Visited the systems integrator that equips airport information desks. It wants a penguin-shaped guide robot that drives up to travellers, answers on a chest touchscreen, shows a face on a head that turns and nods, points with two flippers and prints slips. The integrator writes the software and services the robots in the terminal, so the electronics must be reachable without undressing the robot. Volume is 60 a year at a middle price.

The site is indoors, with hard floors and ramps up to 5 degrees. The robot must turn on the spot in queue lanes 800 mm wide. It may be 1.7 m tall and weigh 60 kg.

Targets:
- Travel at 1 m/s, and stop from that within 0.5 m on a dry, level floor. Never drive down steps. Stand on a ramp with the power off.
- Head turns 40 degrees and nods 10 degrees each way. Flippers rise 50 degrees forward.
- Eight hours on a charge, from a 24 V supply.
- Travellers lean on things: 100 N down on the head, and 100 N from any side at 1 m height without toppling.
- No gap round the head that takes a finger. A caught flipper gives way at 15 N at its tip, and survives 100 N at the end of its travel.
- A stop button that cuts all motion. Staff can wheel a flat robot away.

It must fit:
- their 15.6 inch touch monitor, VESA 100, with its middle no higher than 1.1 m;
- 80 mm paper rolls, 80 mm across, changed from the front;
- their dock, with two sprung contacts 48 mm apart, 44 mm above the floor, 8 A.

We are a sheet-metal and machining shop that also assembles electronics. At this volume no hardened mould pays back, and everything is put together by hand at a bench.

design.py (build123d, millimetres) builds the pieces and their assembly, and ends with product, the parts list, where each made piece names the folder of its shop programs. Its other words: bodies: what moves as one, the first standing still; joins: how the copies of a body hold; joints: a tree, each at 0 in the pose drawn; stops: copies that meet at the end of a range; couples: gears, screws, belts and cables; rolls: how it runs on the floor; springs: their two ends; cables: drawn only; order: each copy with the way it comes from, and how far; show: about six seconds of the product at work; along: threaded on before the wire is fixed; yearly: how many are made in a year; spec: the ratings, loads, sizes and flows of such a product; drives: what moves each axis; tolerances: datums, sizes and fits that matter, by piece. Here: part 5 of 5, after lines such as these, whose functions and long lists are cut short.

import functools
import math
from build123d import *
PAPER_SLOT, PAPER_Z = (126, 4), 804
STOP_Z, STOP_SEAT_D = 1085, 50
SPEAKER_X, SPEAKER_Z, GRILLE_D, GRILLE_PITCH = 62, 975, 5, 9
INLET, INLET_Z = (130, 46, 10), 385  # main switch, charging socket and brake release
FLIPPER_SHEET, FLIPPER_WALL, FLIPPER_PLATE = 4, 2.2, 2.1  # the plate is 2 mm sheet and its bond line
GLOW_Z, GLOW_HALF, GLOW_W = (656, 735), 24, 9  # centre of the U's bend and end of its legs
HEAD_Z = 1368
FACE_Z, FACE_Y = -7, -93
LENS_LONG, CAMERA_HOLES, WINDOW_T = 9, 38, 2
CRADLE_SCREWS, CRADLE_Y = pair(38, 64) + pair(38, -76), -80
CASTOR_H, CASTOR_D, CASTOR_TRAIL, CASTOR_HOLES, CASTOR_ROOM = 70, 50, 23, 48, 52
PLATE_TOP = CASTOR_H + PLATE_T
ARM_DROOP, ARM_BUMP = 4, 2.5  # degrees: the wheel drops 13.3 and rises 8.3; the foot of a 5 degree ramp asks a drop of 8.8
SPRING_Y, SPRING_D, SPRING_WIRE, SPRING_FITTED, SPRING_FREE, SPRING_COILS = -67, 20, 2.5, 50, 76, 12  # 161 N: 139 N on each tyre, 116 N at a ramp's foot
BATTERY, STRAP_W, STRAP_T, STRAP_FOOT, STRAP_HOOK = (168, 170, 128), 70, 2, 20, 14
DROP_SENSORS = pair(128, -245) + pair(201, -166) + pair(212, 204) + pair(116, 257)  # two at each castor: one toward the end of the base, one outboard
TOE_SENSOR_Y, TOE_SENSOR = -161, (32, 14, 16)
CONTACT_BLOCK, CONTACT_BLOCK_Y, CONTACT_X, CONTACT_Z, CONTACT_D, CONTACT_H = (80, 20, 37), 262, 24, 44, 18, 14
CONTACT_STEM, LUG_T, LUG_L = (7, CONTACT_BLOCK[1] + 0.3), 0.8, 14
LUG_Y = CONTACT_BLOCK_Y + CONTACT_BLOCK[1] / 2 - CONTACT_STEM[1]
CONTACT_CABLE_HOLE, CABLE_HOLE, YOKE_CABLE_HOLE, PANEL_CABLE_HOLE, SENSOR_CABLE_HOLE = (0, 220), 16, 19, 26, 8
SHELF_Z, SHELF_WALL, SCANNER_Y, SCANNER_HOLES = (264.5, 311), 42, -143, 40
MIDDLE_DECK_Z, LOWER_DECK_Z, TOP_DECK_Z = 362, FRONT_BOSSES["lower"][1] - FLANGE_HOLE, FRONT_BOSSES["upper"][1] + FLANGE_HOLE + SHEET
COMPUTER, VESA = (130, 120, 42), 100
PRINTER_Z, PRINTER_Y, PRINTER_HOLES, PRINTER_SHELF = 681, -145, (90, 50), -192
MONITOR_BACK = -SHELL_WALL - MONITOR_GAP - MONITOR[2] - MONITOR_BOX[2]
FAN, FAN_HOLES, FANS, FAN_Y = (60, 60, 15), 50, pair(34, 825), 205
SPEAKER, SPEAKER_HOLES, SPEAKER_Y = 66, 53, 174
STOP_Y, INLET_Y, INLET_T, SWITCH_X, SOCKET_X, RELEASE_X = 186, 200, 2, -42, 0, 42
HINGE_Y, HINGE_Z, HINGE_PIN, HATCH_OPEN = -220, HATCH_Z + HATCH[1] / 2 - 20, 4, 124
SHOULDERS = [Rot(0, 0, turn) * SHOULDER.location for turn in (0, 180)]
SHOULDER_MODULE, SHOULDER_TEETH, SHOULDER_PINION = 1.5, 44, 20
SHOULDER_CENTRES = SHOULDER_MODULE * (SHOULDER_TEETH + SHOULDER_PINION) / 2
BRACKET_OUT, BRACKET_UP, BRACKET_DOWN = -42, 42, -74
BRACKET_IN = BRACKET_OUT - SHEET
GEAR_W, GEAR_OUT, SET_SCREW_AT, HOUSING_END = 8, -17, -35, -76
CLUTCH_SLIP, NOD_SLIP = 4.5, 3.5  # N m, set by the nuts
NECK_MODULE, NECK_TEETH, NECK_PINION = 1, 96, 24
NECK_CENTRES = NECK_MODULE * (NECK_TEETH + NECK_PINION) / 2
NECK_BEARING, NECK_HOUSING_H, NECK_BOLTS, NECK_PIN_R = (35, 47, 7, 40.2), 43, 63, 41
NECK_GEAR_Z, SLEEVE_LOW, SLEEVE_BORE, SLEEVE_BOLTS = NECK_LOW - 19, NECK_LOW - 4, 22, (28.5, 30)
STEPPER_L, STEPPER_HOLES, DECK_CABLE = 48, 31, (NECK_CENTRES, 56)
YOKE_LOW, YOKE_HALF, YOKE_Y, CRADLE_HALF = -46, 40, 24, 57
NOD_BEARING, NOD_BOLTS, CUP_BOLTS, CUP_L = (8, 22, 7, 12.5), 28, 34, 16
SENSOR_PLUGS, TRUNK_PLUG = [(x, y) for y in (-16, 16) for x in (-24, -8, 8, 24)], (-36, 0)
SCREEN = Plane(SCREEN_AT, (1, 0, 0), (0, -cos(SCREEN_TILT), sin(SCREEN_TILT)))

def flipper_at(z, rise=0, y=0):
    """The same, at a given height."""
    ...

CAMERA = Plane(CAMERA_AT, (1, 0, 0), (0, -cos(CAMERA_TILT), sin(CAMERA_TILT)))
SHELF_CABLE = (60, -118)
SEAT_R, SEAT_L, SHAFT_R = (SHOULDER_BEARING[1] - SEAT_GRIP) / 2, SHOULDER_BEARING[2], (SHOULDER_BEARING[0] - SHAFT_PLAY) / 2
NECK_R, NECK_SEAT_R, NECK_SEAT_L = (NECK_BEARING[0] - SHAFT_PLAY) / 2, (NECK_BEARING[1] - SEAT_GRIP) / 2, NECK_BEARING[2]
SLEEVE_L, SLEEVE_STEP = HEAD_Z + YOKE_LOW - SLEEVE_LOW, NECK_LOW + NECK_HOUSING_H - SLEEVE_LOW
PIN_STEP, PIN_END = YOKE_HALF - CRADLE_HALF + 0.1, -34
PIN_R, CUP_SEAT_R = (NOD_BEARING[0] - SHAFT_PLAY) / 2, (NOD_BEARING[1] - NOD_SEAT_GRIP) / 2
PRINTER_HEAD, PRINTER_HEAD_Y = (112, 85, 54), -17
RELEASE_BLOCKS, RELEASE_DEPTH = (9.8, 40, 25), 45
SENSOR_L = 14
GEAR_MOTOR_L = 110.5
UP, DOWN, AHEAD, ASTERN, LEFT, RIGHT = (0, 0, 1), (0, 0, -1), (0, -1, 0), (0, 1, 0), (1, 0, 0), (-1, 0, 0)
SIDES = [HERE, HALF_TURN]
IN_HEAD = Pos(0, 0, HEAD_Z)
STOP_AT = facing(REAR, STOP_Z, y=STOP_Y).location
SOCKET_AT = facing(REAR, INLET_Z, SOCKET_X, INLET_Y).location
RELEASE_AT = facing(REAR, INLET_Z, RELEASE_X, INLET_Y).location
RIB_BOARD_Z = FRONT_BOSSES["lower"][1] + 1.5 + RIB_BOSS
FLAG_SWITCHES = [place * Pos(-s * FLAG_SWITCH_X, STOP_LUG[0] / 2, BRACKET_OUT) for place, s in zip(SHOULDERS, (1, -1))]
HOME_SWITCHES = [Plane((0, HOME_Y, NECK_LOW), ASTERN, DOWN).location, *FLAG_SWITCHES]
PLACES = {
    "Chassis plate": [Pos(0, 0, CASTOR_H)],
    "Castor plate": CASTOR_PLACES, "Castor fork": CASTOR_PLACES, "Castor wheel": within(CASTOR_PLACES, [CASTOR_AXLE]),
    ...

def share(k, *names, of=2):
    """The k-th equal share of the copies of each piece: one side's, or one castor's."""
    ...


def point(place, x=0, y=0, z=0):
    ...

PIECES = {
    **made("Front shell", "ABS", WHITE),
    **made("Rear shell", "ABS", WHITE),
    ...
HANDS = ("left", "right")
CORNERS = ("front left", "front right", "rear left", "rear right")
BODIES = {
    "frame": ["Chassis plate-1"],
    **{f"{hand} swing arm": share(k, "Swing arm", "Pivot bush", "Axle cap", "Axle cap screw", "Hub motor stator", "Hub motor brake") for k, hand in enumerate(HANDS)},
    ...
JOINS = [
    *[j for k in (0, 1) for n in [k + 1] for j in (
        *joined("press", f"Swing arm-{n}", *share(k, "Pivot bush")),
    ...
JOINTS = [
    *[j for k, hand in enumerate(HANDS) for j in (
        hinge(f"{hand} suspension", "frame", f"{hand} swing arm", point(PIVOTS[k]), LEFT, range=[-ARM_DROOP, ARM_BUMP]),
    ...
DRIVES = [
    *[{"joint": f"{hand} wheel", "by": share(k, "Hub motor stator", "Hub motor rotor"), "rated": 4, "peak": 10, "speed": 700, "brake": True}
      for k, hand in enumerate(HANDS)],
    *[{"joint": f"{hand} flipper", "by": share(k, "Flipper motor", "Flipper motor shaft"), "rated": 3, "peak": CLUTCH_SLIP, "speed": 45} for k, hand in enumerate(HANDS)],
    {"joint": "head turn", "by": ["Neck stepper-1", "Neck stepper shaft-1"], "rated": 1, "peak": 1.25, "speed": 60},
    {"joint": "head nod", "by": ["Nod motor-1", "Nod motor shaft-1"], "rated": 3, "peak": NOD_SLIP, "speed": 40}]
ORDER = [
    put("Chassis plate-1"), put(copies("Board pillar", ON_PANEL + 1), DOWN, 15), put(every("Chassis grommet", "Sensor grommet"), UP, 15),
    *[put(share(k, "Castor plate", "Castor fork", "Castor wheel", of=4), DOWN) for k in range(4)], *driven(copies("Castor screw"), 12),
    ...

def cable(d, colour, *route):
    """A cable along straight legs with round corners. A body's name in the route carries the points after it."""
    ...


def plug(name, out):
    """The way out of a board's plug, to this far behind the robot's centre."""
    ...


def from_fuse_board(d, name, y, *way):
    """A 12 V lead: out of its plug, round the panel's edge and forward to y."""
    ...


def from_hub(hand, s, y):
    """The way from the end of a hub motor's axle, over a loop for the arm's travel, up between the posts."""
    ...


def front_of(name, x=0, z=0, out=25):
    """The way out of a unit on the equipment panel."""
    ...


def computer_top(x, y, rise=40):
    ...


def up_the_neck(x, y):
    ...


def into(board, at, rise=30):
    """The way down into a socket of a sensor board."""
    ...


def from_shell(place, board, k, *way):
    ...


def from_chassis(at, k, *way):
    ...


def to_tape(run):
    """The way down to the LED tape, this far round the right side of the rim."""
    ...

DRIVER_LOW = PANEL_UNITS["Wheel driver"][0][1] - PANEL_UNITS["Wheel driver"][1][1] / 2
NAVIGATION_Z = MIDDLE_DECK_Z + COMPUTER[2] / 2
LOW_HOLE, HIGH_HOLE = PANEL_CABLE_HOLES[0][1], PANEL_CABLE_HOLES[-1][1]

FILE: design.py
# Rails, all from the 24 V 30 Ah pack, which has its own protection board:
#   24 V motors, 20 A fuse and two relays in series on the power board: wheel driver (2 x 6.3 A rated, 2 x 9 A peak, brakes 2 x 0.25 A)
#     and, behind 5 A, the control board's bridges (4 A peak). Each coil lies behind the main switch, the brake release and its own contact of the
#     stop button, so any of them cuts every drive. The precharge (15 ohm) has a third relay: its current passes one contact of the stop button, its
#     coil the other. After a reset on the screen the microcontroller checks that the rail and the point between the relays are dead (nothing is welded),
#     precharges for 0.3 s, closes the two relays and opens the third. Until then, and after a fault, the rail is dead and the brakes are closed.
#   24 V brake release, 2 A fuse ahead of the main switch: the key switch on the back feeds both brakes (0.5 A) through a diode, so that staff can
#     wheel the robot away when it is stopped, off or flat. The converter cuts out with 35 Wh left, three hours of release; the hand charger feeds it too.
#   24 V logic, 10 A fuse and main switch: converter; behind 2 A the control board (0.3 A); behind its 0.75 A, fans (0.13 A) and LED tapes (0.25 A).
#   12 V, 10 A from the converter by 1.5 mm2 to the fuse board. Behind 4 A each, on 0.75 mm2: two computers (1.25 A), monitor (0.85 A), printer (2.5 A).
#     Behind 2 A each, on 0.25 mm2: face display (0.25 A), amplifier (1 A), router (0.25 A).
#   5 V, 1 A from the control board: home switches, sensor boards and their sensors (0.6 A); 3.3 V: microcontroller, flipper encoders, angle sensor.
#   USB feeds scanner, floor sensor, toe sensor, camera and microphone.
#   Charging, 10 A fuse: dock contacts and socket, each behind its own diode, so that neither is live from the pack or from the other.
#     The microcontroller reads the contacts' voltage to stop on. The socket's third pole keeps the wheel driver off while a plug is in.
# Drivers: hub motors with Hall sensors and encoders on the wheel driver, their brakes on its outputs by way of the power board's diodes;
# flipper and nod motors on three DRV8871, neck stepper on a DRV8825;
# their encoders, the nod's angle sensor and the three home switches on the microcontroller; fans and lights on low-side switches.
# Every drop, range and dock sensor and every emitter has its own socket on the sensor board of its base or shell; one RS-485 lead leaves each board.
# Against a damp ramp, it halves its speed where the inertial sensor reads a fall.
# It turns and reverses at 0.25 m/s, from which the drop sensors alone stop it in 35 mm; at any angle they pass an edge 42 mm or more before a castor.
CABLES = [
    cable(8, "red", (60, 60, PLATE_TOP + BATTERY[2]), (60, 60, 255), (45, 134, 330), *plug("power battery", 134)[::-1]),
    cable(7, "red", *plug("power wheels", 128), (-30, 128, LOW_HOLE), (-30, 66, LOW_HOLE), (-30, 66, DRIVER_LOW)),
    *[cable(6, "black", *from_hub(hand, s, 0), (s * 56, 66, 560), (s * 56, 66, DRIVER_LOW)) for hand, s in zip(HANDS, (1, -1))],
    *[cable(3, "red", *from_hub(hand, s, -5), (30 + 3 * s, 30, LOW_HOLE + 6), (30 + 3 * s, 123 + 2 * s, LOW_HOLE + 6), (78, 123 + 2 * s, 605),
            *plug(f"power {hand} brake", 123 + 2 * s)[::-1]) for hand, s in zip(HANDS, (1, -1))],
    cable(3, "red", *plug("power driver", 122), (114, 122, 666), (114, 29, 666), *front_of("Wheel driver", 60, 11)[::-1]),
    cable(5, "yellow", *[point(RELEASE_AT, -10, RELEASE_BLOCKS[1] / 2 + rise, 8 - RELEASE_DEPTH) for rise in (0, 150)], *plug("power release", 140)[::-1]),
    *[cable(3.5, colour, (s * CONTACT_X, LUG_Y - LUG_T, CONTACT_Z + LUG_L - 2), (s * CONTACT_X, CONTACT_CABLE_HOLE[1] + 16, CONTACT_Z + LUG_L - 2),
            (s * 3, CONTACT_CABLE_HOLE[1], CONTACT_Z + 4), (s * 3, CONTACT_CABLE_HOLE[1], 115), (s * 96, 160, 125), (s * 96, 108, 135), (s * 96, 108, 420), (s * 6, 146, 540),
            *plug("power dock", 146)[::-1]) for s, colour in ((1, "red"), (-1, "black"))],
    cable(4, "red", point(SOCKET_AT, z=-9.5), (SOCKET_X, 152, INLET_Z), (SOCKET_X, 152, 530), *plug("power socket", 148)[::-1]),
    cable(3, "grey", point(SOCKET_AT, y=-4, z=-9.5), (SOCKET_X, 126, INLET_Z - 4), (30, 112, LOW_HOLE), (30, 66, LOW_HOLE), (30, 66, DRIVER_LOW)),
    cable(4, "red", (SWITCH_X, INLET_Y - 17, INLET_Z), (SWITCH_X, 152, INLET_Z), (SWITCH_X, 152, 560), *plug("power switch", 152)[::-1]),
    cable(5, "yellow", point(STOP_AT, z=-47), (0, 120, STOP_Z), (0, 120, 930), (12, 144, 860), *plug("power stop", 144)[::-1]),
    cable(4, "red", *plug("power converter", 125), (-122, 125, 715), (-122, 25, 735), *front_of("Converter", -28, -25, 28)[::-1]),
    cable(5, "red", *plug("power control", 135), *plug("control supply", 135)[::-1]),
    cable(4, "grey", *plug("power link", 120), *plug("control link", 120)[::-1]),
    cable(3, "grey", *plug("control wheels", 118), (120, 118, 720), (120, 29, 690), *front_of("Wheel driver", 60, 30)[::-1]),
    cable(3, "grey", *plug("control computer", 114), (-116, 114, 730), (-116, 40, 690), (-104, 20, 520), (-104, 20, NAVIGATION_Z), (-COMPUTER[0] / 2, 20, NAVIGATION_Z)),
    from_fuse_board(6, "feed", -56, *front_of("Converter", 20, 17, 109)[::-1]),
    from_fuse_board(4, "dialogue", 16, (30, 20, 620), *computer_top(20, 10)[::-1]),
    from_fuse_board(4, "navigation", 42, (129, 42, NAVIGATION_Z), (COMPUTER[0] / 2, 42, NAVIGATION_Z)),
    from_fuse_board(4, "monitor", -20, (70, -45, 850), point(SCREEN.location, -20, 0, MONITOR_BACK - 50), point(SCREEN.location, -20, 0, MONITOR_BACK)),
    from_fuse_board(4, "printer", -36, (-30, -36, PAPER_Z), (-30, PRINTER_Y + PRINTER_HEAD_Y + PRINTER_HEAD[1] / 2, PAPER_Z)),
    from_fuse_board(3, "amplifier", 42, *front_of("Amplifier", 22, 5, 23)[::-1]),
    from_fuse_board(3, "router", 38, *front_of("Router", 40, 15, 22)[::-1]),
    cable(5, "black", *computer_top(45, -30, 400), point(SCREEN.location, 20, 0, MONITOR_BACK - 50), point(SCREEN.location, 20, 0, MONITOR_BACK)),
    cable(4, "grey", *computer_top(55, -45, 316), (40, PRINTER_Y + PRINTER_HEAD_Y + PRINTER_HEAD[1] / 2, PAPER_Z)),
    cable(3, "grey", *computer_top(55, 10), *front_of("Amplifier", 15, -10, 50)[::-1]),
    cable(5, "blue", *computer_top(45, -5), *front_of("Router", 25, 0, 60)[::-1]),
    cable(5, "blue", (COMPUTER[0] / 2, -30, NAVIGATION_Z), (108, -30, NAVIGATION_Z), (108, -30, 760), *front_of("Router", 40, 0, 70)[::-1]),
    cable(3, "black", (25, SCANNER_Y + 24.5, SHELF_Z[1] - 19), (SHELF_CABLE[0], SHELF_CABLE[1], SHELF_Z[1] - 19), (*SHELF_CABLE, 425), (45, -35, 425), (45, -35, MIDDLE_DECK_Z + COMPUTER[2])),
    cable(5, "black", *computer_top(-35, -30, 540), *up_the_neck(-4, -4)[:1], "neck", (-4, -4, HEAD_Z + FACE_Z), "head", (-4, CRADLE_Y, HEAD_Z + FACE_Z)),
    from_fuse_board(3, "face", 10, (10, -22, 920), (0, -22, 1060), (0.5, 0, NECK_GEAR_Z - 45), "neck", (0.5, 0, HEAD_Z + FACE_Z - 7), "head", (0.5, CRADLE_Y, HEAD_Z + FACE_Z - 7)),
    cable(3.5, "grey", *computer_top(35, -18, 540), *up_the_neck(3, -4), "head", point(IN_HEAD * CAMERA.location, z=-55), point(IN_HEAD * CAMERA.location, z=-LENS_LONG - 6.6)),
    cable(3, "red", *plug("control nod", 122), (-27, 122, HIGH_HOLE), (-27, 20, HIGH_HOLE), *up_the_neck(3, 4), (-2, 70, HEAD_Z - 26), (23, 114, HEAD_Z - 26), (23, 114, HEAD_Z), (23, 92, HEAD_Z)),
    cable(3, "grey", *plug("control nod", 128), (-33, 128, HIGH_HOLE), (-33, 26, HIGH_HOLE), *up_the_neck(-4, 4)[:1], "neck", (-4, 4, HEAD_Z), (CUP_L - YOKE_HALF + 5.6, 4, HEAD_Z)),
    cable(4, "black", *plug("control turn", 116), (-12, 112, 945), (*DECK_CABLE, 1110), (*DECK_CABLE, TOP_DECK_Z + 34), (NECK_CENTRES, 21.2, TOP_DECK_Z + 34)),
    cable(2.5, "grey", *plug("control home", 112), (-45, 112, 945), *[point(HOME_SWITCHES[0], x, 0, z) for x, z in ((17, 55), (17, 4), (7, 4))]),
    *[cable(4.5, "black", *plug(f"control {hand}", 118), (s * 36, 112, 945), point(place, 0, -SHOULDER_CENTRES, BRACKET_IN - GEAR_MOTOR_L - 40),
            point(place, 0, -SHOULDER_CENTRES, BRACKET_IN - GEAR_MOTOR_L)) for hand, s, place in zip(HANDS, (1, -1), SHOULDERS)],
    *[cable(3.5, "grey", *plug(f"control {hand} light", 150), (s * 20, 150, 880), (s * 20, 100, 950), point(place, z=HOUSING_END - 66), f"{hand} flipper", point(place, z=7.8), point(place, 0, -30, 7.8),
            *[point(side, *flipper_at(z, 7.6)[0]) for z in (1000, 930, 840, 750)], point(side, *flipper_at(GLOW_Z[1] - 4, FLIPPER_PLATE + 1.3)[0]))
      for hand, s, place, side in zip(HANDS, (1, -1), SHOULDERS, SIDES)],
    *[cable(2.5, "grey", *[point(place, -s * x, y, z) for x, y, z in ((7, 0, 4), (30, 0, 4), (30, -92, 4), (30, -92, -68))], (s * 60, 20, 950), (s * 48, 112, 945),
            *plug(f"control {hand} home", 112)[::-1]) for hand, s, place in zip(HANDS, (1, -1), FLAG_SWITCHES)],
    cable(3, "grey", *plug("control toes", 120), (-132, 120, 700), (-118, -20, 540), (-98, -24, 220), (-98, -24, 152), (-114, -50, 150), (-114, -92, 150), (-165, -130, 132), *to_tape(330)),
    cable(3, "grey", *plug("control heel", 126), (-100, 126, 700), (-90, 116, 540), (-90, 116, 135), *to_tape(660)),
    *[lead for k, (s, sockets) in enumerate(((1, (2, 3, 7, 6)), (-1, (1, 0, 4, 5)))) for lead in (
        from_chassis(DROP_SENSORS[k], sockets[0], (s * 70, -190, 124)),
        from_chassis(DROP_SENSORS[k + 2], sockets[1], (s * 70, -160, 124)),
        from_chassis(DROP_SENSORS[k + 4], sockets[2], (s * 115, 150, 122), (s * 115, -108, 126)),
        from_chassis(DROP_SENSORS[k + 6], sockets[3], (s * 111, 150, 138), (s * 111, -98, 138), (s * 40, -98, 130)))],
    cable(3, "black", (0, TOE_SENSOR_Y, CASTOR_H), (0, TOE_SENSOR_Y, 140), (36, -116, 160), (36, -116, 215), (120, -100, 240), (118, 20, 300), (118, 20, NAVIGATION_Z),
          (COMPUTER[0] / 2, 20, NAVIGATION_Z)),
    *[from_shell(place, "front", k) for k, place in enumerate(PLACES["Infrared emitter"] + PLACES["Range sensor"][:4])],
    *[from_shell(place, "rear", k, *[(SENSOR_PLUGS[k][0], 138, z) for z in (430, RIB_BOARD_Z + 32)])
      for k, place in zip((3, 0, 1), PLACES["Range sensor"][4:] + PLACES["Dock receiver"])],
    cable(4, "grey", *into("base", TRUNK_PLUG, 40)[::-1], (-36, -116, 160), (-36, -116, 215), (-120, -100, 240), (-118, -10, 300), (-126, -10, 690), (-126, 124, 759),
          *plug("control base", 124)[::-1]),
    cable(4, "grey", *into("front", TRUNK_PLUG, 40)[::-1], (-60, -112, 590), (-60, -40, 620), (-128, 30, 700), (-128, 116, 773), *plug("control front", 116)[::-1]),
    cable(4, "grey", *into("rear", TRUNK_PLUG, 40)[::-1], (-58, 140, 560), *plug("control rear", 140)[::-1]),
    cable(3, "black", point(PLACES["Floor sensor"][0], z=-SENSOR_L), (0, -150, 412), (20, -110, 428), (20, -35, 428), (20, -35, MIDDLE_DECK_Z + COMPUTER[2])),
    cable(3, "black", point(PLACES["Microphone"][0], z=-SENSOR_L), (0, -105, 1178), (0, -105, 1110), (0, -55, 1070), *computer_top(-55, -45, 400)[::-1]),
    *[cable(3.5, "grey", *front_of("Amplifier", 15, 20, 35), (30 + s * 3, 30, HIGH_HOLE), (30 + s * 3, 112, HIGH_HOLE), (s * SPEAKER_X, 116, SPEAKER_Z), (s * SPEAKER_X, SPEAKER_Y - 35, SPEAKER_Z)) for s in (1, -1)],
    *[cable(3, "black", *plug(f"control {hand} fan", 165), (x, 170, z), (x, FAN_Y - FAN[2], z)) for hand, (x, z) in zip(HANDS, FANS)]]

ROLL = 300
product = {
    "name": "Airport guide service robot",
    "yearly": 60,
    "pieces": PIECES,
    "bodies": BODIES,
    "joins": JOINS,
    "joints": JOINTS,
    "stops": [*[stop for k, hand in enumerate(HANDS) for stop in (
        {"joint": f"{hand} suspension", "at": -ARM_DROOP, "between": share(k, "Swing arm", "Droop pad")},
        {"joint": f"{hand} suspension", "at": ARM_BUMP, "between": share(k, "Swing arm", "Spring post")})],
        {"joint": "hatch", "at": 0, "between": ["Hatch-1", "Hatch frame-1"]},
        {"joint": "hatch", "at": HATCH_OPEN, "between": ["Hatch-1", "Front shell-1"]}],
    "couples": [*[{"follows": f"{hand} pinion", "drive": f"{hand} flipper", "ratio": -SHOULDER_TEETH / SHOULDER_PINION, "between": share(k, "Shoulder pinion", "Shoulder gear")}
                  for k, hand in enumerate(HANDS)],
                {"follows": "neck pinion", "drive": "head turn", "ratio": -NECK_TEETH / NECK_PINION, "between": ["Neck pinion-1", "Neck gear-1"]}],
    "springs": [{"copy": f"Wheel spring-{k + 1}", "from": [f"{hand} swing arm", point(place)], "to": ["frame", point(place, z=SPRING_FITTED)]}
                for k, (hand, place) in enumerate(zip(HANDS, PLACES["Wheel spring"]))],
    "drives": DRIVES,
    "rolls": {"along": AHEAD, "wheels": [*[[f"{hand} wheel", f"Hub motor tyre-{k + 1}"] for k, hand in enumerate(HANDS)],
                                         *[[f"{corner} castor", f"Castor wheel-{k + 1}"] for k, corner in enumerate(CORNERS)]]},
    "cables": CABLES,
    "order": ORDER,
    "show": [{"move": {"roll": ROLL}, "seconds": 1.2},
             {"move": {"left flipper": 45, "right flipper": 45, "head nod": 14}, "light": True, "seconds": 1.1},
             {"move": {"left flipper": 60, "right flipper": 0, "head nod": -8, "head turn": 42}, "seconds": 1.2},
             {"move": {"left flipper": 0, "right flipper": 60, "head nod": 0, "head turn": -42}, "seconds": 1.5},
             {"move": {"right flipper": 0, "head turn": 0}, "seconds": 1.3}],
    # The bearings' interference and play are in the drawn sizes, so the zones lie evenly about them.
    "tolerances": {name: {"general": "ISO 2768-mK", "features": [{"at": [r, 0, z], "size": size, "ra": 0.8} for z in seats]} for name, r, size, seats in (
        ("Shoulder housing", SEAT_R, "JS7", (BRACKET_OUT - SEAT_L / 2, HOUSING_END + SEAT_L / 2)), ("Shoulder shaft", SHAFT_R, "js6", (HOUSING_END + SEAT_L / 2,)),
        ("Neck housing", NECK_SEAT_R, "JS7", (NECK_SEAT_L / 2, NECK_HOUSING_H - NECK_SEAT_L / 2)), ("Neck sleeve", NECK_R, "js6", (SLEEVE_STEP / 2,)),
        ("Nod cup", CUP_SEAT_R, "JS7", (0,)), ("Nod pin", PIN_R, "js6", ((PIN_STEP + PIN_END) / 2,)))},
    "spec": {"grams": 50000, "size": [616, None, 1533], "volts": 24, "watts": 82, "run_hours": 8, "mates": [["Monitor case-1", "VESA 100"]],
             "loads": [{"on": "Head front-1", "newtons": 100, "way": DOWN},  # a hand leans on the head
                       *[{"joint": f"{hand} flipper", "newton_metres": CLUTCH_SLIP} for hand in HANDS]]}}
